Hi, we have an order in sight for a table tennis ball serving machine that stands on the end of an ordinary table. The buyer is a dealer who supplies clubs and home players under his own label, about 2,000 a year. His customers train alone, so the machine has to place balls left and right by itself, to a programme. His workshop does the repairs, so it should come apart with hand tools, and a player should be able to see a ball stuck inside.

It takes standard 40 mm balls, 2.7 g each and up to 40.6 mm as sold, and holds about 100. It should serve anything from 30 to 80 a minute, at 5 to 14 m/s, with topspin, backspin or no spin. At 2.4 m it must reach 550 mm to each side of centre. The up and down aim can be set by hand, from 12 degrees down to 18 up. That setting has to hold 1.5 N m, and the machine should run empty at every setting. It mustn't creep about or scratch the table. Keep it within 400 long, 220 wide and 560 mm high at any setting, and under 1.8 kg empty, because people carry it in a sports bag. It runs indoors from our 12 V, 5 A adapter with the 5.5 x 2.1 plug.

I'd like to build it for about €75, and I don't want a big tooling bill up front. We have our own assembly floor and a small machine shop, plus the usual suppliers nearby: castings, pressed and bent metal, plastic and rubber mouldings, extrusions, cut sheet, turned parts, springs, printing and electronics. Tell me what you'd build and where it's weak.

# The design

**What the brief comes down to**

- Reaching 550 mm at 2.4 m takes 12.9 degrees of aim to each side. I design for 15.
- 80 balls a minute leaves 0.75 s for each ball, including any change of aim.
- A ball at 14 m/s carries 0.5 x 0.0027 x 14² = 0.26 J.
- 100 balls weigh 2.7 N. Loosely packed at 60% they fill about 5.6 litres.

**Design decisions**

1. **Two driven wheels, one above the other.** One wheel against a fixed pad is cheaper, but it ties the spin to the speed. Two wheels with separate speeds give topspin, backspin or neither.

2. **Only the head swings.** Turning the whole machine needs no inner joint, but its inertia is roughly 1.6 kg x (0.1 m)² = 0.016 kg m². The head has about 0.23 x 0.03² = 0.0002. Reaching 60 degrees/s in 50 ms would take 0.34 N m for the machine and 0.004 for the head. A small geared stepper gives 0.034. It crosses the full 30 degrees in 0.5 s, between two balls.

3. **Hopper on top, narrow body below.** Gravity does the lifting. The hopper is 230 x 186 x 177 mm, about 7.4 litres inside, and fits the width limit. The ball channel is 44 mm wide, which leaves 3.4 mm beside the largest ball.

4. **A four-arm rotor lets out one ball at a time.** A pocketed disc under the hopper could stir and meter at once, but four 45 mm pockets need a disc of at least 109 mm, over twice the channel. The rotor lies across the channel instead.
   - Each stroke goes 15 degrees back, to seat a ball caught on an arm's tip, then 105 forward. At 180 degrees/s that takes 0.67 s, or 90 strokes a minute.
   - Its stepper gives 0.009 N m, or 0.37 N at the 24.5 mm arm tip: the weight of 14 balls.
   - The ramp slopes 40 degrees and the rails past the rotor 35. With the nose 20 up, the rails still fall 15.
   - A magnet and Hall switch check the rotor's position once a turn.

5. **Soft tyres, with the motors partly inside the wheels.** The wheels are 44 mm across with a 36 mm gap, so each presses 2 mm into a 40 mm ball.
   - The tyre is polyurethane sponge, 5.75 mm thick. It takes most of the squeeze, which I estimate at 15 N, so the head can be made of thin plates.
   - The foam runs under a hoop moulded on the hub, which locks it on at speed.
   - At 9,000 rpm the rim does 20.7 m/s, which leaves room for slip. The motor's 920 rpm per volt gives 11,040 rpm unloaded at 12 V, so it needs no gearing.
   - Allowing 0.6 J a ball with slip, one wheel at 0.014 N m and 942 rad/s gives 13 W and recovers in 45 ms.

6. **Head bearings.** The swing stepper's shaft is the lower pivot. An aluminium hub is locked on its flat, and a nylon washer carries the weight. A 5 mm brass journal guides the top. The gears have backlash, so every move ends turning the same way.

7. **Tilt clamped far from its pivot.** A friction joint at the pivot, with 9 mm washers, would need about 900 N to hold 1.5 N m. I put the clamp 114 mm away, on a slotted quadrant. A wave washer keeps at least 30 N on it: 30 x 2 faces x 0.25 x 0.114 = 1.7 N m. The slot's ends stop the tilt at 12 down and 20 up.

8. **Suction cups hold it down.** Ballast would use up the 1.8 kg. Four 35 mm soft cups stand 130 mm apart across the machine and 185 along it. Appliances have to stand on a slope of 10 degrees, and this one does so without suction:
   - Full and 12 nose down, the centre of mass is about 59 mm behind the front cups and 250 up: 59 / 250 = tan 13°.
   - Full and 20 nose up, it is about 50 mm ahead of the rear cups and 225 up: 50 / 225 = tan 12.5°.
   - Toes on the cheeks carry the front cups 30 mm and the rear cups 15 mm out. Without them it would stand on only 7 degrees forward and 9 backward.

9. **A stirrer and a chute empty the hopper.** Three soft arms reach 56 mm. The 0.13 N m motor gives 2.3 N at their tips, and they bend round a wedged ball. With the body 12 degrees nose down the hopper leans 17 forward, and its front slope lies nearly level. A 45 degree chute there keeps 28 degrees of fall.

10. **Cut plates for the structure, injection moulds only for small pieces.** If the mould for a two-half housing costs €30,000, each of the first year's machines carries €15, a fifth of the target. Laser-cut sheet needs no mould, and smoked clear sides show a stuck ball. Most plates are acrylic. Round the pivot screws, where only about 3 mm of sheet is left, it may crack if someone wrenches the machine off its cups, so the body's sides and the cheeks are tough PET. That is about two thirds as stiff, but a 20 N push in the middle of a free field 100 mm across bends it little: 0.0116 x 20 N x (100 mm)² / 5,500 N mm = 0.4 mm. Tabs locate the plates, and screws in captive nuts let them come apart.

**Power and leads**

At the limit the wheels draw 3.2 A, the stalled stirrer 1.3, the steppers 0.24 and the rest about 0.1: 4.8 A in all. The rocker switch cuts everything. Only the two wheel motors' leads cross the swing joint, tied on the head's centre line. None crosses the tilt.

**How the pieces are made**

- **Plates:** laser-cut 3 mm acrylic. The sheet varies from 2.85 to 3.15, so slots are 3.2 wide. The ball guides are 10 mm acrylic.
- **Body sides and cheeks:** laser-cut 3 mm PET.
- **Rear panel and motor plates:** laser-cut PET, because countersinks would craze acrylic. The hood over the rotor is PET too, as balls knock it.
- **Legs, corner brackets, hopper seat:** moulded ABS with draft.
- **Wheel hubs, rotor, stirrer whip:** moulded in glass-filled nylon, acetal and TPU. The tyres are foamed onto the hubs.
- **Key mat:** compression-moulded silicone.
- **Hopper floor:** vacuum-formed clear PET, then routed. At 224 x 180 mm it would need a large injection mould, while forming takes only a one-sided tool.
- **Hopper wall and chute:** PP sheet, the wall bent hot and welded, the chute die-cut.
- **Clamp bar and pivot post:** turned brass. **Swing hub and stirrer stem:** turned aluminium.
- **Labels and overlay:** die-cut PET film, which carries the dealer's name and is punched out over the screw heads.
- **Bought:** motors, speed controllers, switch, socket, sensors, buzzer, connectors, cups and fasteners. The two circuit boards are made to our layout.

**Order of assembly**

1. Build the stand with its legs, cups and clamp bar.
2. Fit motors, wheels and ball guides to the head's sides, then close the head with its floor and roof.
3. Fit the main board and swing stepper to the body's floor. Lower the head on, lock its hub and add the roof.
4. Build up the rear panel, the rear roof with the stirrer motor, and the near side with the feeder.
5. Stand all cross plates in the far side, plug in the inner leads, and close with the near side. Screw the swing's home sensor on outside and plug it in from below.
6. Lower the body between the cheeks and fit pivots and clamp.
7. Add the seat, hopper floor, deck and whip. Stand the hopper wall in its brackets.

For service, the hopper wall lifts out by hand. To open the body, take off the whip, deck, hopper floor and seat, lift the body out of the stand and unscrew the near side. The tyre is replaced with its hub.

**Check against the brief**

| Target | Verdict |
|---|---|
| Balls to 40.6 mm | They fit: the narrowest fixed passage is 41.5. Feeding the largest at the ends of the swing is to be tested |
| About 100 balls | Not shown yet: the estimate passes by only 3 to 8 balls. Filled level with the rim, a wall of 152 mm would hold only about 90 at 20 up and 85 at 15 down. At 177 mm it holds 227 x 183 x 25 mm more, or 18 balls: 108 at 20 up and at least 103 at 12 down. The count is to be tested with the final chute. If it falls short, the wall must grow, for which the height limit leaves 33 mm |
| 30 to 80 a minute | To be tested: 90 strokes, of which I estimate 94 in 100 serve a ball |
| 5 to 14 m/s | To be tested: the low end needs the wheels steady at 2,200 rpm or a little more, and the high end depends on slip |
| Choice of spin | Met by separate wheel speeds; how much spin is left at 5 and 14 m/s is to be tested |
| 550 mm each side at 2.4 m, by programme | Met: 2.4 x tan 15° = 640 mm |
| 12 down to 18 up | Met: 12 down, 20 up |
| Hold 1.5 N m | Missed full and 20 up if the clamp settles to the wave washer's 30 N. That holds 1.7 with friction of 0.25, which isn't proven for the PET far side, and the machine's own weight asks for most of it: 1.7 kg x 9.81 x 0.095 m = 1.6 N m. With 1.5 on top, the clamp needs 3.1 N m / (2 x 0.25 x 0.114 m) = 54 N. Whether the thumb screw, tightened by hand, keeps that much is to be tested. Before release the wave washer must give way to a spring that still presses with at least 54 N once settled, or more if the measured friction is lower |
| Runs empty at every setting | To be tested at 12 down and at 20 up. At 12 down the chute falls 28 degrees. It should empty at 10 down, with 30. At 15 down, with 25, I'd expect 10 to 19 balls to stay, so the tilt slot ends at 12. If balls stay there too, the chute must become steeper. At 20 up the deck round the stirrer slopes 20 degrees backward, so the arms must sweep the last balls to the outlet. That needs a trial as well, and a reshaped deck if it fails |
| Stays put, no scratches | Soft cups; grip to be tested |
| 400 x 220 x 560 mm | Met: 348 long at 20 up, 192 wide, 527 high at 12 down |
| Under 1.8 kg | Met by estimate: 1.6 kg |
| 12 V, 5 A adapter | Met in play, at about 2.1 A. At the limit, 4.8 A leaves only 4%: the controllers' limit and the stirrer's stall current must be measured, and the limit lowered if the total passes 5 A |
| Stuck ball visible | Met in the body, through the sides. The hopper is open on top, but balls above the outlet hide one stuck there. Its clear floor shows that one from the side |
| Hand tools | Met for the body's plates and the boards. The stuck-on film is punched out over the key board's and wheel motors' screw heads, so that it needn't be peeled off. Hood and ball guides are bonded and change with their plates. Reach to the motor plates' inner nuts to be tested |
| €75 | Not costed. Cut plates, small moulds and common motors serve it, but parts, assembly and tooling must be priced before release. The tools are six small injection moulds, one mould each for tyre and key mat, the hopper floor's forming tool, and cutting dies for the chute, labels and overlay |

**Weak spots**

- Grippy balls arch over the outlet and can stall the stirrer. A resettable fuse on the main board, which holds 0.45 A and trips below 1.3, is there to cut it off before it overheats; its trip time is to be tested. A brim-full hopper may lose the odd ball; if it does so with 100 in it, the wall must be higher.
- The sponge's grip and wear are unproven. An endurance run at 14 m/s must settle both before release.
- The head is open in front, so a finger can touch the spinning tyres. It needs a guard that lets the ball through, or a risk assessment showing that they do no harm.

The model below doesn't have the stronger clamp spring or a finger guard yet. It doesn't have a steeper chute or a reshaped deck either. The trials at 12 down and 20 up have to show whether it needs them, and hold up its release.

design.py (build123d, millimetres) builds the pieces and their assembly, and ends with product, the parts list, where each made piece names the folder of its shop programs. Its other words: bodies: what moves as one, the first standing still; joins: how the copies of a body hold; joints: a tree, each at 0 in the pose drawn; holds_by: the pair that keeps a setting, or hand, or load; stops: copies that meet at the end of a range; cables: drawn only; order: each copy with the way it comes from, and how far; show: about six seconds of the product at work; in_place: wound, tied or threaded where it sits; carries: the load of its use; yearly: how many are made in a year; spec: the ratings, loads, sizes and flows of such a product; drives: what moves each axis; tools: tool points with their payload. Part 1 of 3:

FILE: design.py
"""Tabletop table tennis robot: hopper, stirrer, feeder and a swinging two-wheel head, in laser-cut acrylic and PET on a tilting stand."""

import math
from collections import namedtuple

from build123d import *


# ---------------------------------------------------------------- sheet and joints
BALL = 40  # ITTF ball
SHEET = 3  # extruded acrylic to ISO 7823-2: 2.85 to 3.15
FILM = 0.2
PLAY = 0.2  # tabs in slots
TAB = 2.9  # how far a tab stands out
LEAD_IN = 0.5
M3_HOLE, M3_WIDE = 3.2, 3.4
NUT_SLOT_W, NUT_SLOT_H = 5.7, 2.6  # ISO 4032 M3
NUT_H = 2.4
NUT_TO_TIP, NUT_SEAT = 4.5, 3.5  # from a captive nut's seat to its screw's tip, and the least from the plate's edge
REACH = 9  # of an M3 x 12 past one sheet
HEAD_REACH = 7  # the head takes M3 x 10, whose slots leave a sound web round the motor
SINK_D = 6.7  # ISO 10642 M3
SINK_WINDOW = 7.2  # hole in the film over such a screw's head
DRAFT = 1
CHAMFER = 0.3

# ---------------------------------------------------------------- body: x forward, z up, from its lower rear corner
TILT = 15
TILT_DOWN, TILT_UP = -12, 20  # further down, balls would stay in the hopper
BODY_AT = (-39.5, 0, 76.5)
BODY_L, BODY_H = 181, 154
INNER = 22  # half of the ball channel
OUTER = INNER + SHEET
EDGE = 3  # from a side's edge to the middle of the plate along it
BUTT = EDGE + SHEET / 2 + PLAY  # where a plate ends against that one
TONGUE_X0, TONGUE_X1, TONGUE_H = 61, 156, 15
MOUTH_X, MOUTH_Z, MOUTH_R = 176, 83, 14  # cut-out in which the ball guides swing
PIVOT_X, PIVOT_Z, LUG_R = 164.5, -5, 5
LUG_GAP, LUG_ROOT_R = PIVOT_X - LUG_R - TONGUE_X1, 4  # inside corners behind the lug and ahead of it
CLAMP_R = 114  # from the pivot to the clamp
CLAMP_SLOT, QUADRANT_R, QUADRANT_W = 4.4, 111, 22  # for M4
HEXAGON = 8  # across the flats of the brass bar for clamp bar and pivot post
BAR_M3, BAR_M4, TAP_ROOM = 9, 10, 2.5  # the depths of the clamp bar's threads
BAR_NECK_D, BAR_NECK_L = 6, 4.5  # where it passes the near side
BUZZER_X, BUZZER_Z, BUZZER_D = 30, 80, 24
SPARE_HOLE = (59.5, 64)
REST_X, REST_L, REST_H = 115, 8, 4  # ears on which the hopper's trough lies
LEAD_X, GROMMET_HOLE = 158, 10  # the upper motor's lead passes the ball channel outside the far side
GROMMETS = [(LEAD_X, 42), (166.5, 135)]
TIES, TIE_SPAN = [(LEAD_X, 28, 90), (LEAD_X, 62, 0)], 6  # x, z, turn: one for each wheel motor's lead

Plate = namedtuple("Plate", "x z angle length tabs screws sheet reach", defaults=[SHEET, REACH])  # start of the middle line; tabs (place, width) and screws along it
PANEL = Plate(EDGE, 0, 90, BODY_H, [(41, 10), (87, 10), (132, 10)], [], 2.5)  # the thickest that the rocker switch snaps into
REAR_FLOOR = Plate(BUTT, EDGE, 0, 39, [(12, 10), (35, 5)], [26])
FLOOR = Plate(57.5, EDGE, 0, 183.5, [(13, 10), (58, 10), (104, 6), (118, 6)], [111])
REAR_ROOF = Plate(BUTT, BODY_H - EDGE, 0, 70, [(15, 10), (57, 10)], [27])
ROOF = Plate(138, BODY_H - EDGE, 0, 96, [(15, 10), (35, 8)], [])
PARTITION = Plate(59.5, 43, 90, 43, [(7, 7), (36, 7)], [])
RAMP = Plate(73.5, 136, -40, 88, [(8, 8), (68, 8)], [])
CEILING = Plate(142, 148, -51, 40, [(7, 6), (30, 6)], [])
UPPER_CROSS = Plate(BODY_L - EDGE, 111.5, 90, BODY_H - BUTT - 111.5, [(31.5, 7)], [19.5])
LOWER_CROSS = Plate(BODY_L - EDGE, BUTT, 90, 27, [(21.5, 7)], [10.5])
CROSS_PLATES = [PANEL, REAR_FLOOR, FLOOR, REAR_ROOF, ROOF, PARTITION, RAMP, CEILING, UPPER_CROSS, LOWER_CROSS]
FLOOR_TOP = FLOOR.z + SHEET / 2
ROOF_UNDER = ROOF.z - SHEET / 2
ARCH_W, LOWER_ARCH, UPPER_ARCH, ARCH_Y = 18, 11, 7, 5.5  # ways for the wheel motors' leads through the two cross plates

# ---------------------------------------------------------------- 28 mm geared stepper
CAN_D, CAN_H, CAN_OFFSET = 28, 19, 8
EAR_PITCH, EAR_W, EAR_T = 35, 7, 0.8
BOSS_D, BOSS_H = 9, 1.5
SHAFT_D, SHAFT_L, FLATS, FLATS_L = 5, 10, 3, 6
COVER_W, COVER_OUT = 14.6, 17

# ---------------------------------------------------------------- feeder
FEED_X, FEED_CAN_Z = 159.5, 52
FEED_Z = FEED_CAN_Z + CAN_OFFSET
FEED_EARS = [(FEED_X + side * EAR_PITCH / 2, FEED_CAN_Z) for side in (-1, 1)]
STANDOFF, EAR_SPACER, WASHER_T = 10, 6, 0.5
RAIL_Y = INNER - STANDOFF - SHEET  # the rails' inner faces
FEED_FACE_Y = -RAIL_Y + EAR_SPACER + EAR_T
TRACK_R = 27.5  # the balls' centres pass the rotor's axis at this distance
RAIL_SLOPE, RAIL_HALF, BEAK_L, BEAK_DROOP = 35, 20, 8, 7  # the beak slips under a ball as it leaves the ramp
ROTOR_R, ROTOR_HUB, ARM_T, ARM_W, ARMS = 24.5, 9, 1.6, 3, 4
HUB_BEHIND, HUB_AHEAD = 1.2, 5.4  # from the arms' back
KEYED, CAN_PLAY = 0.15, 0.1  # play on the stepper's flats, and round its can in the near rail
HOOD_R, HOOD_FROM, HOOD_TO, HOOD_LEAD = 51.5, 65, 55, 12  # about the rotor's axis: 1.3 clear of a ball of 40.6 between two arms
HOOD_ROOT, HOOD_SHOULDER = 8, 5
INDEX_R, INDEX_MAGNET, INDEX_BOSS, INDEX_SCREW_X = 7.5, 3, 5.5, -14  # magnet in one arm, and its sensor's screw, from the rotor's axis

# ---------------------------------------------------------------- head: from the swing axis, at the height of the nip
SWING, SWING_RANGE = 7, 15
SWING_X, NIP_Z = 212.5, 79
THRUST_T, SWING_HUB_H, SWING_HUB_D, SPIGOT_D, SPIGOT_H = 1.2, 6, 22, 8, 2.5
HUB_SCREWS = [(4, -7), (4, 7)]  # ahead of the lower tyre, which dips as a ball passes
HEAD_HALF = NIP_Z - (FLOOR_TOP + THRUST_T + SWING_HUB_H + SHEET)
HEAD_REAR, HEAD_FRONT = -24.5, 25
HEAD_TABS, HEAD_TAB_W = (-15, 15), 7
HEAD_PLATE_HALF, HEAD_PLATE_REAR = 27, -22.5
KEYHOLE_X, KEYHOLE_W, KEYHOLE_L = -9.3, 4.4, 19.5  # a motor's lead leaves its base here
LEAD_NOTCH_Y, LEAD_NOTCH = 11, (10, 10)  # and passes the head's floor or roof here
TIE_SLOT = (2.4, 3.5)
HEAD_TIE_X = HEAD_PLATE_REAR + TIE_SPAN / 2 - TIE_SLOT[0] / 2
HEAD_NOTCH_Z, HEAD_NOTCH_H = 48, 10
WHEEL_X, WHEEL_D, WHEEL_W, WHEEL_GAP = -7.5, 44, 18, 36
WHEEL_Z = (WHEEL_D + WHEEL_GAP) / 2
HUB_D, HUB_WALL, HUB_WEB, HUB_BOSS, HUB_BOSS_H, SPOKES = 32.5, 1.6, 2, 9, 7, 6
HOOP_GAP, HOOP_T, HOOP_W, HOOP_LINKS = 1.2, 1.3, 2, 12  # a hoop round the rim, which the tyre's foam encloses
NUT_WINDOW = 18
MOUNT_SQUARE = 13
MOUNT_SCREWS = [(x, z) for z in (-MOUNT_SQUARE, MOUNT_SQUARE) for x in (-MOUNT_SQUARE, MOUNT_SQUARE)]
STRAP_SCREW = (-9, 25)  # beside the ball's way: a short screw with a plain nut
MOTOR_LABEL_D = 29
GUIDE_H, GUIDE_FRONT, GUIDE_REAR, GUIDE_OUT = 10, -17.5, -38, 28
GUIDE_PLAY = 0.6  # its sheet runs from 9.5 to 10.5
THROAT, THROAT_X, GUIDE_MOUTH, GUIDE_TIP = 41.5, -21, 60, 1.5  # the mouth takes a ball at either end of the swing
MAGNET_AT, MAGNET_D = (-19.5, -59.5), 5
POST_JOURNAL, POST_H, POST_L = 5, 2, 7  # upper pivot

# ---------------------------------------------------------------- 2212 outrunner
BELL_D, MOTOR_H, BASE_D, BASE_H = 27.9, 25, 25.6, 3.5
STATOR_D, STATOR_H = 22, 12
STUD_D, STUD_L, STUD_FLATS = 5, 14, 4
MOTOR_SCREWS = [(8, 0), (-8, 0), (0, 9.5), (0, -9.5)]

# ---------------------------------------------------------------- stirrer
STIR_X = 59
GEARBOX_D, GEARBOX_H, STIR_MOTOR_H = 25, 21, 52
STIR_SHAFT, STIR_SHAFT_L, STIR_FLAT, STIR_SCREW_X = 4, 12, 1.5, 8.5
STEM_FLATS, STEM_H, STEM_Z, STEM_M3 = 10, 39.5, 154.5, 8
STEM_BORE = ROOF_UNDER + STIR_SHAFT_L - STEM_Z  # it stops on the shaft's end, with its corners above the motor's screws
SET_SCREW_Z = 3.5
WHIP_ARMS, WHIP_REACH, WHIP_SLOPE = 3, 56, 27  # the arms follow the hopper's rear wing, 3 above it
WHIP_W, WHIP_ROOT, WHIP_TIP = 5, 6, 4.5  # width of an arm, and its heights
WHIP_HUB, WHIP_SOCKET, WHIP_CAP = 15, 5.5, 2.5

# ---------------------------------------------------------------- hopper: from the middle of its lower rear edge
HOPPER_AT, HOPPER_LEAN = (-5.5, 0, 207.5), 5
HOPPER_L, HOPPER_W, HOPPER_H, HOPPER_T, HOPPER_BEND = 230, 186, 177, 1.5, 1.5
SEAM_X = 224  # butt weld in the far wall
RIM_T, RIM_INSET = 2.75, 3  # sheet of 3 as formed
WALL_PLAY = 0.8  # on each side in the brackets: the bent wall holds 1 over its length
FUNNEL_OUTSIDE = [(0, 10, 220, 83, 30, 30), (-21, 54, 175, 29.5, 8, 28), (-43, 55.5, 127, 28, 7, 26.5)]  # z, rear, front, half width, rear and front corner
FUNNEL_INSIDE = [(RIM_T, 10, 220, 83, 30, 30), (-19, 56.5, 173, 27, 5.5, 25.5), (-40, 58, 127, 25.5, 4.5, 24)]
TROUGH_Z, TROUGH_R = -39, 5
OUTLET_X, OUTLET_D = 110.5, 45
CHUTE_Z, CHUTE_SLOPE, CHUTE_HALF = 58, 45, 90  # from the front wall down to the outlet
CHUTE_EDGE = [(RIM_T, 80), (-19, 24.5), (-27, 20), (-33, 12)]  # z, half width: it follows the wings and the trough
BRACKET, BRACKET_H, BRACKET_T, BRACKET_FLOOR = 21, 21, 2, 2
BRACKET_SCREW, BRACKET_PEG, PEG_D, PEG_HOLE = 11, 6.5, 2.6, 3  # along the diagonal
SEAT_X0, SEAT_X1, SEAT_Z0, SEAT_Z1, SEAT_HALF, SEAT_T, SEAT_WEB = 45.5, 75, 146, 161.5, 28, 2.5, 2
SEAT_STUDS = [(58, -17), (58, 17)]
STEM_HOLE = 13
DECK_X0, DECK_X1, DECK_HALF, DECK_POST = 51.5, 78, 23.5, 15
DECK_Z = SEAT_Z1 + RIM_T + WASHER_T + DECK_POST

# ---------------------------------------------------------------- pedestal
PEDESTAL_L, PEDESTAL_Z = 130, 1
TOES, TOE_H = (-15, PEDESTAL_L + 30), 28  # the cheeks' toes carry the legs, so that it stands on a slope of 10 degrees, full and at any tilt
SLIP_T, WAVE_T = 0.8, 0.5  # nylon washers between cheeks and body; the clamp's wave washer, pressed flat
CHEEK_IN = OUTER + SLIP_T
CHEEK_OUT = CHEEK_IN + SHEET
BRACE_H = 44.5
BRACES = [Plate(x, z, 90, BRACE_H, [(5, 9), (BRACE_H - 5, 9)], [BRACE_H / 2]) for x, z in ((3.5, 22.5), (PEDESTAL_L - 3.5, 40))]
LEG_Z, LEG_T, LEG_BAR_H, LEG_LUG_T, LEG_GROOVE, LEG_GROOVE_W, LEG_REACH = 16.5, 4.5, 10, 6, 1, 3.3, 11
FOOT_Y, FOOT_L, FOOT_W, FOOT_Z, FOOT_H = 65, 16.5, 12.5, 5, 8
CUP_D, CUP_STEM, CUP_HOLE = 35, 8, 8.1

# ---------------------------------------------------------------- rear panel (up, across) and boards
KEYS = [(128, -4), (128, -13.5), (114, -6), (104.5, -6), (84, 14), (84, -7), (62, 13), (52.5, 13), (58, 2.5), (61, -14), (45, -15)]
KEY_D, KEY_HOLE, KEY_H, MAT_T = 6, 6.5, 3.8, 0.9
LAMP_WINDOW, LAMP_WINDOW_SIZE = (109, 8), (17, 14)
ROCKER_Z, ROCKER_CUT, ROCKER_BEZEL = 28, (13, 19.2), (15, 21)  # 21 x 15 rocker switch
JACK_Z, JACK_THREAD = 12.5, 8  # 5.5 x 2.1 socket
BOARD_T, BOARD_W = 1.6, 40
KEY_BOARD_Z, KEY_BOARD_L, KEY_SPACER = 92, 110, 6
KEY_BOARD_HOLES = [(141, -15), (141, 15), (73, -15), (73, 15), (42, 0)]
KEY_SOCKET, KEY_SOCKET_TURN = (128, 9), 180  # pin 1 at the top: the flat lead runs pin to pin without a twist
MAIN_BOARD_X, MAIN_BOARD_ENDS, MAIN_SPACER = 114, (-52, 44), 4  # its origin lies under the controller
MAIN_BOARD_HOLES = [(x, y) for x in (MAIN_BOARD_ENDS[0] + 4, MAIN_BOARD_ENDS[1] - 4) for y in (-16, 16)]
Series = namedtuple("Series", "pitch end width height plug_top")
XH, VH = Series(2.5, 4.9, 5.75, 7, 9.8), Series(3.96, 3.9, 8.5, 10.9, 16.5)  # JST XH for 3 A, JST VH for 10 A
HEADER_BODY, VH_PIN_HOLE = 0.5, 1.7  # from a header's pins to the middle of its body
Socket = namedtuple("Socket", "ways x y turn under series", defaults=[False, XH])
SOCKETS = {
    "power": Socket(2, -38, 14, 0, series=VH), "upper wheel": Socket(3, -27, 15.5, 0), "lower wheel": Socket(3, -15.5, 15.5, 0), "stirrer": Socket(2, -5.3, 15.5, 0),
    "buzzer": Socket(2, -25, -15.5, 180), "keys": Socket(6, -11, -15.5, 180), "feeder": Socket(5, 6.5, -15.5, 180), "index": Socket(3, 20.5, -15.5, 180),
    "swing": Socket(5, 33, 0, 270, under=True), "home": Socket(3, 40, 0, 270, under=True),  # these two are plugged from outside, through the floor
}
ESC_L, ESC_W, ESC_T, ESC_X, ESC_Z = 26, 13, 6, 131, (28, 42)
SUPPLY_D, CORE_D, CORE_PITCH = 1.8, 1.1, 1.2  # 20 AWG for 7 A, thin-walled 24 AWG for 3.5 A
SENSOR_L, SENSOR_W, SENSOR_T, SENSOR_NOSE, SENSOR_CORD = 13, 8, 4, 7, 2
SENSOR_Z = LOWER_CROSS.z + LOWER_CROSS.screws[0]
GUIDE_LABEL = (3.5, 6, 53, 142)  # x, z, width, height
NAME_LABEL = (63, -14.5, 90, 50)

LOW = (Align.CENTER, Align.CENTER, Align.MIN)
HIGH = (Align.CENTER, Align.CENTER, Align.MAX)
CORNER = (Align.MIN, Align.MIN)


# ================================================================ places
def frame(origin, z_dir, x_dir=None):
    return Plane(origin, x_dir=x_dir, z_dir=z_dir).location


def polar(centre, radius, angle):
    return centre[0] + radius * math.cos(math.radians(angle)), centre[1] + radius * math.sin(math.radians(angle))


def upright(y):
    """A side plate whose face toward +y lies at y."""
    return Pos(0, y, 0) * Rot(90, 0, 0)


def across(plate):
    return Pos(plate.x, 0, plate.z) * Rot(0, -plate.angle, 0) * Pos(0, 0, -plate.sheet / 2)


def joint_screws(plate, half):
    return [frame((s, side * (half + SHEET), SHEET / 2), (0, side, 0)) for s in plate.screws for side in (-1, 1)]


def nut_seat(reach):
    return max(reach - NUT_TO_TIP, NUT_SEAT)


def joint_nuts(plate, half):
    return [frame((s, side * (half - nut_seat(plate.reach)), SHEET / 2), (0, -side, 0), (0, 0, 1)) for s in plate.screws for side in (-1, 1)]


def point(place, x=0, y=0, z=0):
    return [round(v, 3) for v in (place * Pos(x, y, z)).position]


def way(place, x, y, z):
    return [round(v, 5) for v in ((place * Pos(x, y, z)).position - place.position).normalized()]


def beside(x, z):
    """A point of the body as it lies on the pedestal's cheek."""
    return tuple(point(BODY, x, 0, z)[::2])


FLIP = Rot(180, 0, 0)
BODY = Pos(*BODY_AT) * Rot(0, -TILT, 0)
HOPPER_ON_BODY = Pos(*HOPPER_AT) * Rot(0, HOPPER_LEAN, 0)
HOPPER = BODY * HOPPER_ON_BODY
SEAT_TOP = HOPPER_ON_BODY.inverse() * Pos(0, 0, SEAT_Z1)
CORNERS = [Pos(x, side * HOPPER_W / 2, 0) * Rot(0, 0, 90 * k) for k, (x, side) in enumerate([(0, -1), (HOPPER_L, -1), (HOPPER_L, 1), (0, 1)])]
HEAD = BODY * Pos(SWING_X, 0, NIP_Z) * Rot(0, 0, SWING)
HEAD_HALVES = [HEAD, HEAD * FLIP]  # near with the lower wheel, far with the upper
HEAD_SIDES = [half * upright(-INNER) for half in HEAD_HALVES]
MOUNTS = [side * Pos(WHEEL_X, -WHEEL_Z, SHEET) for side in HEAD_SIDES]
MOTORS = [mount * FLIP for mount in MOUNTS]
WHEELS = [motor * Pos(0, 0, MOTOR_H) for motor in MOTORS]
HEAD_SIDE = Plate(HEAD_REAR, 0, 0, HEAD_FRONT - HEAD_REAR, [(x - HEAD_REAR, HEAD_TAB_W) for x in HEAD_TABS], [-HEAD_REAR], reach=HEAD_REACH)
SWINGER = BODY * Pos(SWING_X, 0, FLOOR_TOP - SHEET) * Rot(0, 0, -90)
SWING_EARS = [(SWING_X - CAN_OFFSET, side * EAR_PITCH / 2) for side in (-1, 1)]
FEEDER = BODY * frame((FEED_X, FEED_FACE_Y, FEED_Z), (0, 1, 0), (-1, 0, 0))
STIRRER = BODY * Pos(STIR_X, 0, ROOF_UNDER)
STEM = BODY * Pos(STIR_X, 0, STEM_Z)
ROTOR = FEEDER * Pos(0, 0, SHAFT_L - FLATS_L + HUB_BEHIND)
INDEX = BODY * frame((FEED_X + INDEX_SCREW_X, RAIL_Y + SHEET, FEED_Z), (0, 1, 0), (1, 0, 0))
SWING_HUB = HEAD * Pos(0, 0, -HEAD_HALF - SHEET)
REAR = BODY * across(PANEL)
ROCKER = REAR * Pos(ROCKER_Z, 0, PANEL.sheet) * Rot(0, 0, 90)
JACK = REAR * Pos(JACK_Z, 0, PANEL.sheet + FILM)
KEY_BOARD = REAR * Pos(0, 0, -KEY_SPACER - BOARD_T)
MAIN_BOARD_TOP = FLOOR_TOP + MAIN_SPACER + BOARD_T
MAIN_BOARD = BODY * Pos(MAIN_BOARD_X, 0, MAIN_BOARD_TOP - BOARD_T)
LEGS = [frame((TOES[0] + LEG_GROOVE, 0, 0), (-1, 0, 0), (0, -1, 0)), frame((TOES[1] - LEG_GROOVE, 0, 0), (1, 0, 0), (0, 1, 0))]
CUPS = [(x, side * FOOT_Y) for x in (TOES[0] + LEG_GROOVE - FOOT_W / 2, TOES[1] - LEG_GROOVE + FOOT_W / 2) for side in (-1, 1)]
LEG_HOLES = [(side * (CHEEK_IN + SHEET / 2), LEG_Z) for side in (-1, 1)]
CLAMP_X = PIVOT_X - CLAMP_R
BAR_L = CHEEK_IN + INNER
SCREWED = [REAR_FLOOR, FLOOR, REAR_ROOF, UPPER_CROSS, LOWER_CROSS]


def along_y(x, y, z, side):
    """On the body, with z pointing to that side."""
    return BODY * frame((x, y, z), (0, side, 0), (0, 0, 1))


def socket_place(socket):
    return MAIN_BOARD * Pos(socket.x, socket.y, 0 if socket.under else BOARD_T) * Rot(0, 0, socket.turn) * Rot(180 * socket.under, 0, 0)


def socket_names(ways):
    return [name for name, socket in SOCKETS.items() if (socket.ways, socket.series) == (ways, XH)]


def sockets(ways):
    return [socket_place(SOCKETS[name]) for name in socket_names(ways)] + [KEY_BOARD * Pos(*KEY_SOCKET) * Rot(0, 0, KEY_SOCKET_TURN) * FLIP] * (ways == SOCKETS["keys"].ways)


def header_length(ways, series):
    return (ways - 1) * series.pitch + series.end


# ================================================================ outlines that the plates share
def t_slot(reach):
    """Way for an M3 screw and seat for its nut, from an edge at the origin toward -y. Its round end starts no crack."""
    with BuildSketch() as slot:
        SlotOverall(2 * reach + 2.6, M3_HOLE, rotation=90)
        with Locations((0, -nut_seat(reach) - NUT_SLOT_H / 2)):
            Rectangle(NUT_SLOT_W, NUT_SLOT_H)
    return slot.sketch


def tabbed(plate, half=INNER):
    """A plate between two others: tabs with a lead-in on both edges, and slots for captive nuts."""
    with BuildSketch() as outline:
        Rectangle(plate.length, 2 * half, align=(Align.MIN, Align.CENTER))
        for place, width in plate.tabs:
            with Locations((place, 0)):
                Rectangle(width, 2 * (half + TAB))
        chamfer([v for v in outline.vertices() if abs(v.Y) > half + 1], LEAD_IN)
        for place in plate.screws:
            with Locations(Pos(place, half), Pos(place, -half) * Rot(0, 0, 180)):
                add(t_slot(plate.reach), mode=Mode.SUBTRACT)
    return outline.sketch


def mortises(plates):
    """The slots and screw holes that these cross plates need in a side."""
    with BuildSketch() as cuts:
        for plate in plates:
            line = Pos(plate.x, plate.z) * Rot(0, 0, plate.angle)
            for place, width in plate.tabs:
                with Locations(line * Pos(place, 0)):
                    Rectangle(width + PLAY, plate.sheet + PLAY)
            for place in plate.screws:
                with Locations(line * Pos(place, 0)):
                    Circle(M3_HOLE / 2)
    return cuts.sketch


def clamp_track(width, inset=0, radius=CLAMP_R):
    """The way of the clamp screw over the body's side, from nose up to nose down."""
    spare = math.degrees(inset / radius)
    with BuildSketch() as track:
        SlotArc(Edge.make_circle(radius, Plane((PIVOT_X, PIVOT_Z)), 180 + TILT - TILT_UP + spare, 180 + TILT - TILT_DOWN - spare), width)
    return track.sketch


def double_flat(diameter, flats):
    with BuildSketch() as section:
        Circle(diameter / 2)
        Rectangle(2 * diameter, flats, mode=Mode.INTERSECT)
    return section.sketch


def side_outline():
    with BuildSketch() as side:
        Rectangle(BODY_L, BODY_H, align=CORNER)
        with Locations((TONGUE_X0, -TONGUE_H)):
            RectangleRounded(TONGUE_X1 - TONGUE_X0, 2 * TONGUE_H, 1.5, align=CORNER)
        with Locations((PIVOT_X, PIVOT_Z + LUG_R)):
            SlotCenterToCenter(2 * LUG_R, 2 * LUG_R, rotation=90)
        with Locations((TONGUE_X1, PIVOT_Z)):
            Rectangle(PIVOT_X - TONGUE_X1, -PIVOT_Z, align=CORNER)  # web that leads the lug's load into the tongue, past the floor's slot
        with Locations((TONGUE_X1 + LUG_GAP / 2, PIVOT_Z)):
            Circle(LUG_GAP / 2, mode=Mode.SUBTRACT)
        with Locations((REST_X, BODY_H)):
            Trapezoid(REST_L + 2 * REST_H, REST_H, 45, align=(Align.CENTER, Align.MIN))
        with Locations((MOUTH_X + MOUTH_R, MOUTH_Z)):
            SlotCenterToCenter(2 * MOUTH_R, 2 * MOUTH_R, mode=Mode.SUBTRACT)
        fillet([v for v in side.vertices() if v.X > BODY_L - 0.1 and 1 < v.Y < BODY_H - 1], 5)
        fillet([v for v in side.vertices() if v.X < 0.1], 1)
        fillet(side.vertices().sort_by_distance((PIVOT_X + LUG_R, 0, 0))[0], LUG_ROOT_R)
        add(mortises(CROSS_PLATES), mode=Mode.SUBTRACT)
        with Locations((PIVOT_X, PIVOT_Z), *FEED_EARS):
            Circle(M3_HOLE / 2, mode=Mode.SUBTRACT)
    return side.sketch


def nosed(plate):
    """Floor or roof: full width where it overhangs the sides and carries the head."""
    with BuildSketch() as outline:
        add(tabbed(plate))
        with Locations((plate.length, 0)):
            Rectangle(plate.x + plate.length - BODY_L - PLAY, 2 * OUTER, align=(Align.MAX, Align.CENTER))
        fillet(outline.vertices().group_by(Axis.X)[-1], 2)
    return outline.sketch


def head_plate_outline(lead_side):
    with BuildSketch() as outline:
        with Locations((HEAD_PLATE_REAR, 0)):
            RectangleRounded(HEAD_FRONT - HEAD_PLATE_REAR, 2 * HEAD_PLATE_HALF, 2, align=(Align.MIN, Align.CENTER))
        add(mortises([HEAD_SIDE._replace(z=side * (INNER + SHEET / 2)) for side in (-1, 1)]), mode=Mode.SUBTRACT)
        with Locations((HEAD_PLATE_REAR, lead_side * LEAD_NOTCH_Y)):
            RectangleRounded(2 * LEAD_NOTCH[0], LEAD_NOTCH[1], 2, mode=Mode.SUBTRACT)  # a motor's lead
        with Locations((HEAD_TIE_X + TIE_SPAN / 2, 0)):
            Rectangle(*TIE_SLOT, mode=Mode.SUBTRACT)  # and its tie
    return outline.sketch


def hexagon(flats):
    with BuildSketch() as section:
        RegularPolygon(flats / 2, 6, major_radius=False)
    return section.sketch


def chamfered_bar(flats, length):
    """Hexagon bar with the corners at both ends turned off."""
    corner = flats / math.sqrt(3) + 0.1
    cut = corner - flats / 2 + CHAMFER
    with BuildPart() as bar:
        Cylinder(corner, length, align=LOW)
        chamfer(bar.edges().filter_by(GeomType.CIRCLE), cut)
        extrude(hexagon(flats), length, mode=Mode.INTERSECT)
    return bar.part


def cheek_outline(clamp_hole):
    def top(x):
        x0, z0 = beside(0, -0.5)
        return x, z0 + (x - x0) * math.tan(math.radians(TILT))

    rear, front = TOES
    knee = TOE_H + front - PEDESTAL_L
    with BuildSketch() as cheek:
        Polygon((rear, PEDESTAL_Z), (front, PEDESTAL_Z), (front, TOE_H), (PEDESTAL_L, knee), top(PEDESTAL_L), top(0), (0, TOE_H - rear), (rear, TOE_H), align=None)
        fillet(cheek.vertices().sort_by(Axis.Y)[-1], 9.5)  # the body's screw head passes round it
        fillet([v for v in cheek.vertices() if v.X < 0.1 or v.Y < knee + 0.1], 2.5)
        add(mortises(BRACES), mode=Mode.SUBTRACT)
        with Locations(Pos(rear, LEG_Z) * Rot(0, 0, 90), Pos(front, LEG_Z) * Rot(0, 0, -90)):
            add(t_slot(LEG_REACH), mode=Mode.SUBTRACT)
        with Locations(beside(PIVOT_X, PIVOT_Z)):
            Circle(M3_HOLE / 2, mode=Mode.SUBTRACT)
        with Locations(beside(CLAMP_X, PIVOT_Z)):
            Circle(clamp_hole / 2, mode=Mode.SUBTRACT)
    return cheek.sketch


def panel_openings():
    with BuildSketch() as openings:
        with Locations(*KEYS):
            Circle(KEY_HOLE / 2)
        with Locations((ROCKER_Z, 0)):
            Rectangle(*ROCKER_CUT)
        with Locations((JACK_Z, 0)):
            Circle((JACK_THREAD + PLAY) / 2)
    return openings.sketch


def plain_plate(plate, half=INNER):
    with BuildPart() as part:
        extrude(tabbed(plate, half), SHEET)
    return part.part


# ================================================================ pedestal
def make_near_cheek():
    with BuildPart() as cheek:
        extrude(cheek_outline(M3_HOLE), SHEET)
    return cheek.part


def make_far_cheek():
    with BuildPart() as cheek:
        extrude(cheek_outline(CLAMP_SLOT), SHEET)
    return cheek.part


def make_brace():
    return plain_plate(BRACES[0], CHEEK_IN)


def make_leg():
    lug_x, foot_x = LEG_HOLES[1][0], FOOT_Y - FOOT_L / 2 + 1
    top, under, knee = LEG_Z + LEG_BAR_H / 2, LEG_Z - LEG_BAR_H / 2 + 1, lug_x + 3
    with BuildPart() as leg:
        with BuildSketch() as bow:
            with BuildLine():
                Line((0, under), (knee, under))
                Line((0, top), (knee, top))
                TangentArc((knee, top), (foot_x + 2, FOOT_Z + FOOT_H - 1), tangent=(1, 0))
                Polyline((foot_x + 2, FOOT_Z + FOOT_H - 1), (foot_x + 2, FOOT_Z + 0.5), (foot_x - 1, FOOT_Z + 0.5))
                TangentArc((knee, under), (foot_x - 1, FOOT_Z + 0.5), tangent=(1, 0))
                mirror(about=Plane.YZ)
            make_face()
        extrude(amount=LEG_T, dir=(0, 0, 1), taper=DRAFT)
        for hole in LEG_HOLES:
            with BuildSketch(), Locations(hole):
                RectangleRounded(7.5, 17, 2)
            extrude(amount=LEG_LUG_T, taper=DRAFT)
        for side in (-1, 1):
            with BuildSketch(), Locations((side * FOOT_Y, FOOT_Z + FOOT_H / 2)):
                RectangleRounded(FOOT_L, FOOT_H, 0.8)
            extrude(amount=FOOT_W, taper=DRAFT / 2)
            with Locations(frame((side * FOOT_Y, FOOT_Z, FOOT_W / 2), (0, 1, 0))):
                Cylinder(CUP_HOLE / 2, 3 * FOOT_H, mode=Mode.SUBTRACT)
            with Locations((side * FOOT_Y, FOOT_Z + FOOT_H / 2)):
                Cylinder(M3_WIDE / 2, 3 * FOOT_W, mode=Mode.SUBTRACT)  # screw through the cup's stem
        with Locations(*LEG_HOLES):
            Box(LEG_GROOVE_W, 30, 2 * LEG_GROOVE, mode=Mode.SUBTRACT)  # takes the cheek's edge
            Cylinder(M3_WIDE / 2, 3 * LEG_LUG_T, mode=Mode.SUBTRACT)
    return leg.part


def make_clamp_bar():
    """A spanner holds it while its M3 screw is tightened. Its other end is the clamp's anvil."""
    with BuildPart() as bar:
        add(chamfered_bar(HEXAGON, BAR_L))
        with BuildSketch():
            Circle(HEXAGON)
            Circle(BAR_NECK_D / 2, mode=Mode.SUBTRACT)
        extrude(amount=BAR_NECK_L, mode=Mode.SUBTRACT)
        chamfer(bar.edges().group_by(Axis.Z)[0], CHAMFER)
        Cylinder(3 / 2, BAR_M3, align=LOW, mode=Mode.SUBTRACT)
        Cylinder(2.5 / 2, BAR_M3 + TAP_ROOM, align=LOW, mode=Mode.SUBTRACT)
        with Locations((0, 0, BAR_L)):
            Cylinder(4 / 2, BAR_M4, align=HIGH, mode=Mode.SUBTRACT)
            Cylinder(3.3 / 2, BAR_M4 + TAP_ROOM, align=HIGH, mode=Mode.SUBTRACT)
    return bar.part


# ================================================================ body
def make_near_side():
    with BuildPart() as side:
        with BuildSketch():
            add(side_outline())
            add(clamp_track(BAR_NECK_D + 1), mode=Mode.SUBTRACT)  # the clamp bar enters here at full tilt
            with Locations((BUZZER_X, BUZZER_Z)):
                Circle(BUZZER_D / 2, mode=Mode.SUBTRACT)
            with Locations(SPARE_HOLE):
                Circle(1.3, mode=Mode.SUBTRACT)
        extrude(amount=SHEET)
    return side.part


def make_far_side():
    with BuildPart() as side:
        with BuildSketch():
            add(clamp_track(QUADRANT_W, radius=QUADRANT_R))  # tilt quadrant
            Rectangle(BODY_L, BODY_H, align=CORNER, mode=Mode.SUBTRACT)
            add(side_outline())
            add(clamp_track(CLAMP_SLOT, inset=(CLAMP_SLOT - 4) / 2), mode=Mode.SUBTRACT)
            with Locations(*GROMMETS):
                Circle(GROMMET_HOLE / 2, mode=Mode.SUBTRACT)
            with Locations(*[Pos(x, z) * Rot(0, 0, turn) for x, z, turn in TIES]), GridLocations(TIE_SPAN, 0, 2, 1):
                Rectangle(*TIE_SLOT, mode=Mode.SUBTRACT)
        extrude(amount=SHEET)
    return side.part


def make_rear_panel():
    with BuildPart() as panel:
        with BuildSketch():
            add(tabbed(PANEL))
            add(panel_openings(), mode=Mode.SUBTRACT)
        extrude(amount=PANEL.sheet)
        with Locations(*[(z, y, PANEL.sheet) for z, y in KEY_BOARD_HOLES]):
            CounterSinkHole(M3_HOLE / 2, SINK_D / 2, counter_sink_angle=90)  # heads in the overlay's holes
    return panel.part


def make_rear_floor():
    return plain_plate(REAR_FLOOR)


def make_floor():
    with BuildPart() as floor:
        with BuildSketch():
            add(nosed(FLOOR))
            with Locations((-FLOOR.x, 0)):
                with Locations((SWING_X, 0)):
                    Circle((BOSS_D + 0.5) / 2, mode=Mode.SUBTRACT)  # the swing stepper's boss
                for socket in (SOCKETS["swing"], SOCKETS["home"]):  # behind the tabs that carry the nose
                    with Locations((MAIN_BOARD_X + socket.x, socket.y)):
                        RectangleRounded(XH.width + 3, header_length(socket.ways, XH) + 2, 1, mode=Mode.SUBTRACT)
                with Locations(*SWING_EARS, *[(MAIN_BOARD_X + x, y) for x, y in MAIN_BOARD_HOLES]):
                    Circle(M3_HOLE / 2, mode=Mode.SUBTRACT)
        extrude(amount=SHEET)
    return floor.part


def make_rear_roof():
    with BuildPart() as roof:
        with BuildSketch():
            add(tabbed(REAR_ROOF))
            with Locations((-REAR_ROOF.x, 0)):
                with Locations((STIR_X, 0)):
                    Circle(7.2 / 2, mode=Mode.SUBTRACT)  # centres the stirrer motor
                with Locations((STIR_X - STIR_SCREW_X, 0), (STIR_X + STIR_SCREW_X, 0), *SEAT_STUDS):
                    Circle(M3_HOLE / 2, mode=Mode.SUBTRACT)
        extrude(amount=SHEET)
    return roof.part


def make_roof():
    with BuildPart() as roof:
        with BuildSketch():
            add(nosed(ROOF))
            with Locations((SWING_X - ROOF.x, 0)):
                Circle(M3_HOLE / 2, mode=Mode.SUBTRACT)
        extrude(amount=SHEET)
    return roof.part


def make_partition():
    return plain_plate(PARTITION)


def make_ramp():
    return plain_plate(RAMP)


def make_ceiling():
    return plain_plate(CEILING)


def make_upper_cross():
    with BuildPart() as plate:
        with BuildSketch():
            add(tabbed(UPPER_CROSS))
            with Locations((UPPER_CROSS.length, 0)):
                RectangleRounded(2 * UPPER_ARCH, ARCH_W, 3, mode=Mode.SUBTRACT)  # the upper motor's lead
            Rectangle(2 * HOOD_ROOT, SHEET + 0.1, mode=Mode.SUBTRACT)  # takes the hood
        extrude(amount=SHEET)
    return plate.part


def make_lower_cross():
    with BuildPart() as plate:
        with BuildSketch():
            add(tabbed(LOWER_CROSS))
            RectangleRounded(2 * LOWER_ARCH, ARCH_W, 3, mode=Mode.SUBTRACT)  # the lower motor's lead
        extrude(amount=SHEET)
    return plate.part


def rail_outline():
    """One of the two edges on which the balls run past the rotor. Origin on the rotor's axis."""
    nearest = polar((0, 0), TRACK_R - math.sqrt((BALL / 2) ** 2 - RAIL_Y ** 2), 90 - RAIL_SLOPE)
    start, end = (polar(nearest, side * RAIL_HALF, -RAIL_SLOPE) for side in (-1, 1))
    beak, bottom = polar(start, -BEAK_L, BEAK_DROOP - RAIL_SLOPE), -CAN_OFFSET - 4.5
    with BuildSketch() as outline:
        Polygon((-end[0], bottom), (end[0], bottom), end, start, beak, (beak[0] + 2, beak[1] - 4.5), (-end[0], beak[1] - 11), align=None)
        fillet(outline.vertices(), 0.3)
        with Locations((0, -CAN_OFFSET)), GridLocations(EAR_PITCH, 0, 2, 1):
            Circle(M3_HOLE / 2, mode=Mode.SUBTRACT)
    return outline.sketch


def make_near_rail():
    with BuildPart() as rail:
        with BuildSketch():
            add(rail_outline())
            with Locations((0, -CAN_OFFSET)):
                Circle(CAN_D / 2 + CAN_PLAY, mode=Mode.SUBTRACT)  # pilot for the feed stepper's can
        extrude(amount=SHEET)
    return rail.part


def make_far_rail():
    """Also keeps the rotor on its shaft, and carries the index sensor."""
    with BuildPart() as rail:
        with BuildSketch():
            add(rail_outline())
            with Locations((INDEX_SCREW_X, 0)):
                Circle(M3_HOLE / 2, mode=Mode.SUBTRACT)
        extrude(amount=SHEET)
    return rail.part


def make_feed_rotor():
    with BuildPart() as rotor:
        with BuildSketch() as star:
            Circle(ROTOR_HUB / 2)
            with PolarLocations(ROTOR_R / 2, ARMS):
                SlotOverall(ROTOR_R, ARM_T)
            fillet(star.vertices().filter_by(lambda v: math.hypot(v.X, v.Y) < ROTOR_HUB), 1.5)
        extrude(amount=ARM_W, taper=DRAFT)
        for length in (HUB_AHEAD, -HUB_BEHIND):
            with BuildSketch():
                Circle(ROTOR_HUB / 2 - 0.3)
            extrude(amount=length, taper=DRAFT)
        with BuildSketch(), Locations((INDEX_R, 0)):
            Circle(INDEX_BOSS / 2)
        extrude(amount=HUB_AHEAD, taper=DRAFT)
        with Locations((INDEX_R, 0, HUB_AHEAD)):
            Cylinder((INDEX_MAGNET - 0.08) / 2, INDEX_MAGNET, align=HIGH, mode=Mode.SUBTRACT)  # the magnet is pressed in, and the far rail covers it
        extrude(double_flat(SHAFT_D + KEYED, FLATS + KEYED), HUB_AHEAD, both=True, mode=Mode.SUBTRACT)
        chamfer(rotor.faces().sort_by(Axis.Z)[0].inner_wires()[0].edges(), CHAMFER)
    return rotor.part


def make_hood():
    """Holds a ball down among the rotor's arms until its turn, and clear of the upper wheel. Its shoulder stops on the back of the cross plate. Origin on the rotor's axis."""
    first, middle, last = (polar((0, 0), HOOD_R, angle) for angle in (HOOD_FROM, (HOOD_FROM + HOOD_TO) / 2, HOOD_TO))
    lead, top, back = polar(first, HOOD_LEAD, 135), UPPER_CROSS.z + HOOD_ROOT - FEED_Z, UPPER_CROSS.x - SHEET / 2 - FEED_X
    with BuildPart() as hood:
        with BuildSketch():
            with BuildLine():
                ThreePointArc(first, middle, last)
                Polyline(last, polar(last, 10, HOOD_TO), (back + SHEET, top), (back, top), (back, top + HOOD_SHOULDER), (lead[0], top + HOOD_SHOULDER), lead, first)
            make_face()
            with Locations((SWING_X + WHEEL_X - 1.3 - FEED_X, NIP_Z + WHEEL_Z - FEED_Z)):
                Circle(WHEEL_D / 2 + 0.8, mode=Mode.SUBTRACT)  # the upper wheel at either end of the swing
        extrude(amount=SHEET)
    return hood.part


def make_stirrer_stem():
    with BuildPart() as stem:
        add(chamfered_bar(STEM_FLATS, STEM_H))
        Cylinder(STIR_SHAFT / 2, STEM_BORE, align=LOW, mode=Mode.SUBTRACT)
        chamfer(stem.faces().sort_by(Axis.Z)[0].inner_wires()[0].edges(), CHAMFER)
        with Locations(frame((0, 0, SET_SCREW_Z), (0, -1, 0))):
            Cylinder(3 / 2, STEM_FLATS, align=LOW, mode=Mode.SUBTRACT)  # M3
        with Locations((0, 0, STEM_H)):
            Cylinder(3 / 2, STEM_M3, align=HIGH, mode=Mode.SUBTRACT)
            Cylinder(2.5 / 2, STEM_M3 + TAP_ROOM, align=HIGH, mode=Mode.SUBTRACT)
    return stem.part


def whip_rise(radius):
    return (radius - WHIP_HUB / 2) * math.tan(math.radians(WHIP_SLOPE))


def make_stirrer_whip():
    """Three soft arms that turn clear of the hopper, break the arches over its outlet, and give way to a wedged ball. Origin under the hub."""
    root, top, rise = WHIP_HUB / 2, WHIP_SOCKET + WHIP_CAP, whip_rise(WHIP_REACH)
    with BuildPart() as whip:
        with BuildSketch() as star:
            Circle(root + 0.3)
            with PolarLocations(WHIP_REACH / 2, WHIP_ARMS):
                SlotOverall(WHIP_REACH, WHIP_W)
            fillet(star.vertices().filter_by(lambda v: math.hypot(v.X, v.Y) < WHIP_HUB), 4)
        extrude(amount=rise + 2 * WHIP_TIP, taper=DRAFT * 0.6)
        with BuildSketch(Plane.XZ) as dish:
            Polygon((0, 0), (root, 0), (WHIP_REACH + 1, whip_rise(WHIP_REACH + 1)), (WHIP_REACH + 1, whip_rise(WHIP_REACH + 1) + WHIP_TIP),
                    (root + (top - WHIP_ROOT) / math.tan(math.radians(WHIP_SLOPE)), top), (0, top), align=None)
        revolve(axis=Axis.Z, mode=Mode.INTERSECT)
        extrude(hexagon(STEM_FLATS + PLAY), WHIP_SOCKET, taper=DRAFT * 0.6, mode=Mode.SUBTRACT)
        Cylinder(M3_WIDE / 2, top, align=LOW, mode=Mode.SUBTRACT)
    return whip.part


def make_key_mat():
    with BuildPart() as mat:
        with BuildSketch(), Locations((KEY_BOARD_Z + 1, 0)):
            RectangleRounded(KEY_BOARD_L, BOARD_W + 2, 2)
        extrude(amount=-MAT_T)
        with Locations(*KEYS):
            Cylinder(KEY_D / 2, KEY_H, align=LOW)
        fillet(mat.edges().group_by(Axis.Z)[-1], 0.8)
        with Locations(*KEY_BOARD_HOLES):
            Cylinder(6.2 / 2, 4 * MAT_T, mode=Mode.SUBTRACT)  # hangs on the board's spacers
        with Locations(LAMP_WINDOW):
            Box(*LAMP_WINDOW_SIZE, 4 * MAT_T, mode=Mode.SUBTRACT)
    return mat.part


def make_key_board():
    with BuildPart() as board:
        with BuildSketch():
            with Locations((KEY_BOARD_Z, 0)):
                RectangleRounded(KEY_BOARD_L, BOARD_W, 2)
            with Locations(*KEY_BOARD_HOLES):
                Circle(M3_HOLE / 2, mode=Mode.SUBTRACT)
        extrude(amount=BOARD_T)
    return board.part


def make_main_board():
    with BuildPart() as board:
        with BuildSketch():
            with Locations((sum(MAIN_BOARD_ENDS) / 2, 0)):
                RectangleRounded(MAIN_BOARD_ENDS[1] - MAIN_BOARD_ENDS[0], BOARD_W, 2)
            with Locations(*MAIN_BOARD_HOLES):
                Circle(M3_HOLE / 2, mode=Mode.SUBTRACT)
            with Locations((SOCKETS["power"].x, SOCKETS["power"].y + HEADER_BODY)), GridLocations(VH.pitch, 0, 2, 1):
                Circle(VH_PIN_HOLE / 2, mode=Mode.SUBTRACT)
        extrude(amount=BOARD_T)
    return board.part


def make_overlay():
    with BuildPart() as overlay:
        with BuildSketch():
            with Locations((BODY_H / 2, 0)):
                RectangleRounded(BODY_H - 2, 2 * INNER - 0.6, 1)
            add(panel_openings(), mode=Mode.SUBTRACT)
            with Locations((ROCKER_Z, 0)):
                RectangleRounded(*[size + 0.4 for size in ROCKER_BEZEL], 1, mode=Mode.SUBTRACT)
            with Locations(LAMP_WINDOW):
                RectangleRounded(*LAMP_WINDOW_SIZE, 1, mode=Mode.SUBTRACT)
            with Locations(*KEY_BOARD_HOLES):
                Circle(SINK_WINDOW / 2, mode=Mode.SUBTRACT)
        extrude(amount=FILM)
    return overlay.part


def make_guide_label():
    with BuildPart() as label:
        with BuildSketch():
            with Locations(GUIDE_LABEL[:2]):
                RectangleRounded(*GUIDE_LABEL[2:], 0.8, align=CORNER)
            add(clamp_track(BAR_NECK_D + 1), mode=Mode.SUBTRACT)  # for the clamp bar
            with Locations((BUZZER_X, BUZZER_Z)):
                Circle(BUZZER_D / 2, mode=Mode.SUBTRACT)
        extrude(amount=FILM)
    return label.part


def make_name_label():
    with BuildPart() as label:
        with BuildSketch():
            RectangleRounded(*NAME_LABEL[2:], 0.8, align=CORNER)
        extrude(amount=FILM)
    return label.part


# ================================================================ head
def make_head_side():
    with BuildPart() as side:
        with BuildSketch():
            with Locations((HEAD_REAR, 0)):
                add(tabbed(HEAD_SIDE, HEAD_HALF))
                Rectangle(2 * (GUIDE_FRONT - HEAD_REAR + 0.05), GUIDE_H + GUIDE_PLAY, mode=Mode.SUBTRACT)
            with Locations((HEAD_FRONT, HEAD_NOTCH_Z), (HEAD_FRONT, -HEAD_NOTCH_Z), (HEAD_REAR, HEAD_NOTCH_Z)):
                Rectangle(2 * SHEET, HEAD_NOTCH_H, mode=Mode.SUBTRACT)
            with Locations((WHEEL_X, WHEEL_Z)):
                Circle(NUT_WINDOW / 2, mode=Mode.SUBTRACT)
            with Locations((WHEEL_X, -WHEEL_Z)):
                Circle(BELL_D / 2 + 0.25, mode=Mode.SUBTRACT)  # the motor comes out this way, on its plate
                with Locations(*MOUNT_SCREWS, STRAP_SCREW):
                    Circle(M3_HOLE / 2, mode=Mode.SUBTRACT)
            with Locations((KEYHOLE_X, -WHEEL_Z)):
                RectangleRounded(KEYHOLE_W, KEYHOLE_L, 1, align=(Align.CENTER, Align.MAX), mode=Mode.SUBTRACT)  # the motor's lead turns inward; the ring stays closed
            with Locations(MAGNET_AT):
                Circle(MAGNET_D / 2 + 0.05, mode=Mode.SUBTRACT)
        extrude(amount=SHEET)
    return side.part


def make_head_floor():
    with BuildPart() as floor:
        with BuildSketch():
            add(head_plate_outline(-1))
            Circle((SPIGOT_D + PLAY) / 2, mode=Mode.SUBTRACT)  # for the swing hub
            with Locations(*HUB_SCREWS):
                Circle(M3_HOLE / 2, mode=Mode.SUBTRACT)
        extrude(amount=SHEET)
    return floor.part


def make_swing_hub():
    """Screwed to the head's floor and locked on a flat of the swing stepper's shaft, so that nothing lies loose between them. Origin under the head's floor."""
    with BuildPart() as hub:
        Cylinder(SWING_HUB_D / 2, SWING_HUB_H, align=HIGH)
        Cylinder(SPIGOT_D / 2, SPIGOT_H, align=LOW)
        Hole(SHAFT_D / 2)
        levels = hub.edges().filter_by(GeomType.CIRCLE).group_by(Axis.Z)
        chamfer([*levels[0], levels[1].sort_by(SortBy.RADIUS)[-1], *levels[2]], CHAMFER)
        with Locations(*HUB_SCREWS):
            Hole(3 / 2)  # M3
        with Locations(frame((0, 0, -SWING_HUB_H / 2), (1, 0, 0))):
            Cylinder(3 / 2, SWING_HUB_D, align=LOW, mode=Mode.SUBTRACT)  # M3
    return hub.part


def make_head_roof():
    with BuildPart() as roof:
        with BuildSketch():
            add(head_plate_outline(1))
            Circle((POST_JOURNAL + 0.25) / 2, mode=Mode.SUBTRACT)
        extrude(amount=SHEET)
    return roof.part


def make_motor_plate():
    edge, top = WHEEL_X - HEAD_REAR, WHEEL_Z - GUIDE_H / 2 - 1
    with BuildPart() as plate:
        with BuildSketch() as outline:
            Polygon((-edge, -edge), (edge, -edge), (edge, edge - 2), (-2, top - 8), (-2, top), (-edge, top), align=None)
            fillet(outline.vertices(), 2)
            with Locations((-WHEEL_X, -edge)):
                RectangleRounded(6.4, 5, 1, mode=Mode.SUBTRACT)  # clears the side's captive nut
            Circle(3, mode=Mode.SUBTRACT)  # the end of the motor's shaft
            with Locations(*MOUNT_SCREWS, STRAP_SCREW):
                Circle(M3_HOLE / 2, mode=Mode.SUBTRACT)
        extrude(amount=SHEET)
        with Locations(*[(x, y, SHEET) for x, y in MOTOR_SCREWS]):
            CounterSinkHole(M3_HOLE / 2, SINK_D / 2, counter_sink_angle=90)  # heads in the label's holes
    return plate.part


def make_motor_label():
    with BuildPart() as label:
        Cylinder(MOTOR_LABEL_D / 2, FILM, align=LOW)
        with Locations(*MOTOR_SCREWS):
            Cylinder(SINK_WINDOW / 2, 4 * FILM, mode=Mode.SUBTRACT)
    return label.part


def make_ball_guide():
    with BuildPart() as guide:
        with BuildSketch() as wedge:
            Polygon((GUIDE_REAR, -GUIDE_MOUTH / 2 - GUIDE_TIP), (HEAD_REAR, -GUIDE_OUT), (GUIDE_FRONT, -GUIDE_OUT), (GUIDE_FRONT, -THROAT / 2), (THROAT_X, -THROAT / 2),
                    (GUIDE_REAR, -GUIDE_MOUTH / 2), align=None)
            fillet(wedge.vertices(), 0.6)
        extrude(amount=GUIDE_H)
    return guide.part


def tyre_hoop():
    """Stands off the rim on links. The foam flows under it, so the tyre can neither lift, slip nor walk off."""
    with BuildPart() as hoop:
        with BuildSketch():
            Circle(HUB_D / 2 + HOOP_GAP + HOOP_T)
            Circle(HUB_D / 2 + HOOP_GAP, mode=Mode.SUBTRACT)
            with PolarLocations((HUB_D + HOOP_GAP) / 2, HOOP_LINKS):
                Rectangle(HOOP_GAP + 1, HOOP_W)
        extrude(amount=HOOP_W / 2, both=True)
    return hoop.part

def make_wheel_hub():
    half, bore = WHEEL_W / 2, HUB_D / 2 - HUB_WALL
    lean = half * math.tan(math.radians(DRAFT))
    with BuildPart() as hub:
        with BuildSketch(Plane.XZ):  # rim over the motor's bell, web and boss
            Polygon((0, 0), (bore - lean, 0), (bore, -half), (HUB_D / 2 - lean, -half), (HUB_D / 2, 0), (HUB_D / 2 - lean, half), (bore, half), (bore - lean, HUB_WEB),
                    (HUB_BOSS / 2 + lean, HUB_WEB), (HUB_BOSS / 2, HUB_BOSS_H), (0, HUB_BOSS_H), align=None)
        revolve(axis=Axis.Z)
        add(tyre_hoop())
        for k in range(SPOKES):
            with BuildSketch(Plane.YZ.rotated((0, 0, k * 360 / SPOKES))):
                Trapezoid(1.6, HUB_BOSS_H - 0.5, 90 - DRAFT, align=(Align.CENTER, Align.MIN))
            extrude(amount=bore + 0.5)
        with PolarLocations(10.5, SPOKES, 180 / SPOKES):
            Cylinder(2.5, WHEEL_W, mode=Mode.SUBTRACT)  # cooling air
        extrude(double_flat(STUD_D + 0.25, STUD_FLATS + 0.25), half, taper=DRAFT * 0.6, mode=Mode.SUBTRACT)
        chamfer(hub.edges().filter_by(lambda e: abs(e.center().Z) < 0.01 and (e @ 0.5).length < STUD_D), 0.3)
    return hub.part


def make_tyre():
    """Sponge, foamed onto the primed rim. It gives to the ball, so that the head's sides don't."""
    half = WHEEL_W / 2
    lean = half * math.tan(math.radians(DRAFT))
    with BuildPart() as tyre:
        with BuildSketch(Plane.XZ) as section:
            Polygon((HUB_D / 2 - lean, -half), (WHEEL_D / 2, -half), (WHEEL_D / 2, half), (HUB_D / 2 - lean, half), (HUB_D / 2, 0), align=None)
            fillet(section.vertices().group_by(Axis.X)[-1], 2)
        revolve(axis=Axis.Z)
        add(tyre_hoop(), mode=Mode.SUBTRACT)
    return tyre.part


def make_pivot_post():
    """Held by its hexagon and screwed to the roof before the roof goes onto the head."""
    with BuildPart() as post:
        extrude(hexagon(HEXAGON), -POST_H)
        Cylinder(POST_JOURNAL / 2, POST_L, align=HIGH)
        chamfer(post.edges().group_by(Axis.Z)[0], CHAMFER)
        Hole(3 / 2)  # M3
    return post.part


# ================================================================ hopper
def make_hopper_wall():
    with BuildPart() as wall:
        with BuildSketch():
            with Locations((HOPPER_L / 2, 0)):
                RectangleRounded(HOPPER_L, HOPPER_W, HOPPER_BEND + HOPPER_T)
                RectangleRounded(HOPPER_L - 2 * HOPPER_T, HOPPER_W - 2 * HOPPER_T, HOPPER_BEND, mode=Mode.SUBTRACT)
        extrude(amount=HOPPER_H)
    return wall.part


def funnel(rows, lift):
    """Wings and trough, down to a bottom that is level with the seat behind and with the rim in front."""
    with BuildPart() as form:
        for z, rear, front, half, rear_corner, front_corner in rows:
            with BuildSketch(Plane.XY.offset(z)) as section:
                with Locations(((rear + front) / 2, 0)):
                    Rectangle(front - rear, 2 * half)
                fillet(section.vertices().group_by(Axis.X)[0], rear_corner)
                fillet(section.vertices().group_by(Axis.X)[-1], front_corner)
        loft(ruled=True)
        rear, step = (tuple(point(SEAT_TOP, x)[::2]) for x in (SEAT_X0 - 10, SEAT_X1 + 2))
        with BuildSketch(Plane.XZ) as waste, Locations((0, lift)):
            Polygon(rear, (rear[0], -60), (HOPPER_L, -60), (HOPPER_L, step[1]), step, align=None)
            fillet(waste.vertices().sort_by_distance((*step, 0))[0], 20 + lift)
        extrude(amount=HOPPER_W, both=True, mode=Mode.SUBTRACT)
        bottom = form.faces().filter_by(lambda f: f.normal_at().Z < -0.99)
        fillet([e for e in bottom.edges() if sum(e in f.edges() for f in bottom) == 1], TROUGH_R - lift)
    return form.part


def make_hopper_floor():
    with BuildPart() as floor:
        with Locations((HOPPER_L / 2, 0)):
            Box(HOPPER_L - 2 * RIM_INSET, HOPPER_W - 2 * RIM_INSET, RIM_T, align=LOW)
        add(funnel(FUNNEL_OUTSIDE, 0))
        add(funnel(FUNNEL_INSIDE, RIM_T), mode=Mode.SUBTRACT)
        with Locations((OUTLET_X, 0, TROUGH_Z)):
            Cylinder(OUTLET_D / 2, 20, mode=Mode.SUBTRACT)
        with Locations(SEAT_TOP):
            with Locations((STIR_X, 0)):
                Cylinder(STEM_HOLE / 2, 10, mode=Mode.SUBTRACT)
            with Locations(*SEAT_STUDS):
                Cylinder(M3_WIDE / 2, 10, mode=Mode.SUBTRACT)
        with Locations(*CORNERS):
            with Locations((BRACKET_SCREW, BRACKET_SCREW)):
                Cylinder(M3_WIDE / 2, 10, mode=Mode.SUBTRACT)
            with Locations((BRACKET_PEG, BRACKET_PEG)):
                Cylinder(PEG_HOLE / 2, 10, mode=Mode.SUBTRACT)
    return floor.part


def make_chute():
    """Brings the balls back to the outlet when the nose is down and the front wing lies level. Origin at its upper edge; its shoulders stand on the floor's rim."""
    half = [((z - CHUTE_Z) / math.sin(math.radians(CHUTE_SLOPE)), y) for z, y in [(CHUTE_Z, CHUTE_HALF), (RIM_T, CHUTE_HALF), *CHUTE_EDGE]]
    with BuildPart() as chute:
        with BuildSketch():
            Polygon(*half, *[(x, -y) for x, y in reversed(half)], align=None)
        extrude(amount=HOPPER_T)
    return chute.part


def make_deck():
    """Roofs the trough round the stirrer, where a ball would lie under the arms and be pinched."""
    with BuildPart() as deck:
        with BuildSketch():
            with Locations((DECK_X0, 0)):
                RectangleRounded(DECK_X1 - DECK_X0, 2 * DECK_HALF, 4, align=(Align.MIN, Align.CENTER))
            with Locations((STIR_X, 0)):
                Circle(STEM_HOLE / 2, mode=Mode.SUBTRACT)
                Rectangle(STEM_HOLE, STEM_HOLE, align=(Align.MAX, Align.CENTER), mode=Mode.SUBTRACT)
            with Locations(*SEAT_STUDS):
                Circle(M3_WIDE / 2, mode=Mode.SUBTRACT)
        extrude(amount=SHEET)
    return deck.part


def make_corner_bracket():
    """Origin at the lower outer corner of the hopper's wall."""
    with BuildPart() as bracket:
        with BuildSketch(Plane.XY.offset(-BRACKET_FLOOR)), Locations((-BRACKET_T - WALL_PLAY, -BRACKET_T - WALL_PLAY)):
            RectangleRounded(BRACKET, BRACKET, 1.2, align=CORNER)
        extrude(amount=BRACKET_H, taper=DRAFT * 0.6)
        with BuildSketch(), Locations((-WALL_PLAY, -WALL_PLAY)):
            RectangleRounded(2 * BRACKET, 2 * BRACKET, 2, align=CORNER)
        extrude(amount=BRACKET_H, taper=-DRAFT * 0.6, mode=Mode.SUBTRACT)
        with Locations((BRACKET_PEG, BRACKET_PEG)):
            Cone(PEG_D / 2, PEG_D / 2 - 0.3, 2.2, align=LOW)
        with Locations((BRACKET_SCREW, BRACKET_SCREW)):
            Hole(M3_WIDE / 2)
    return bracket.part
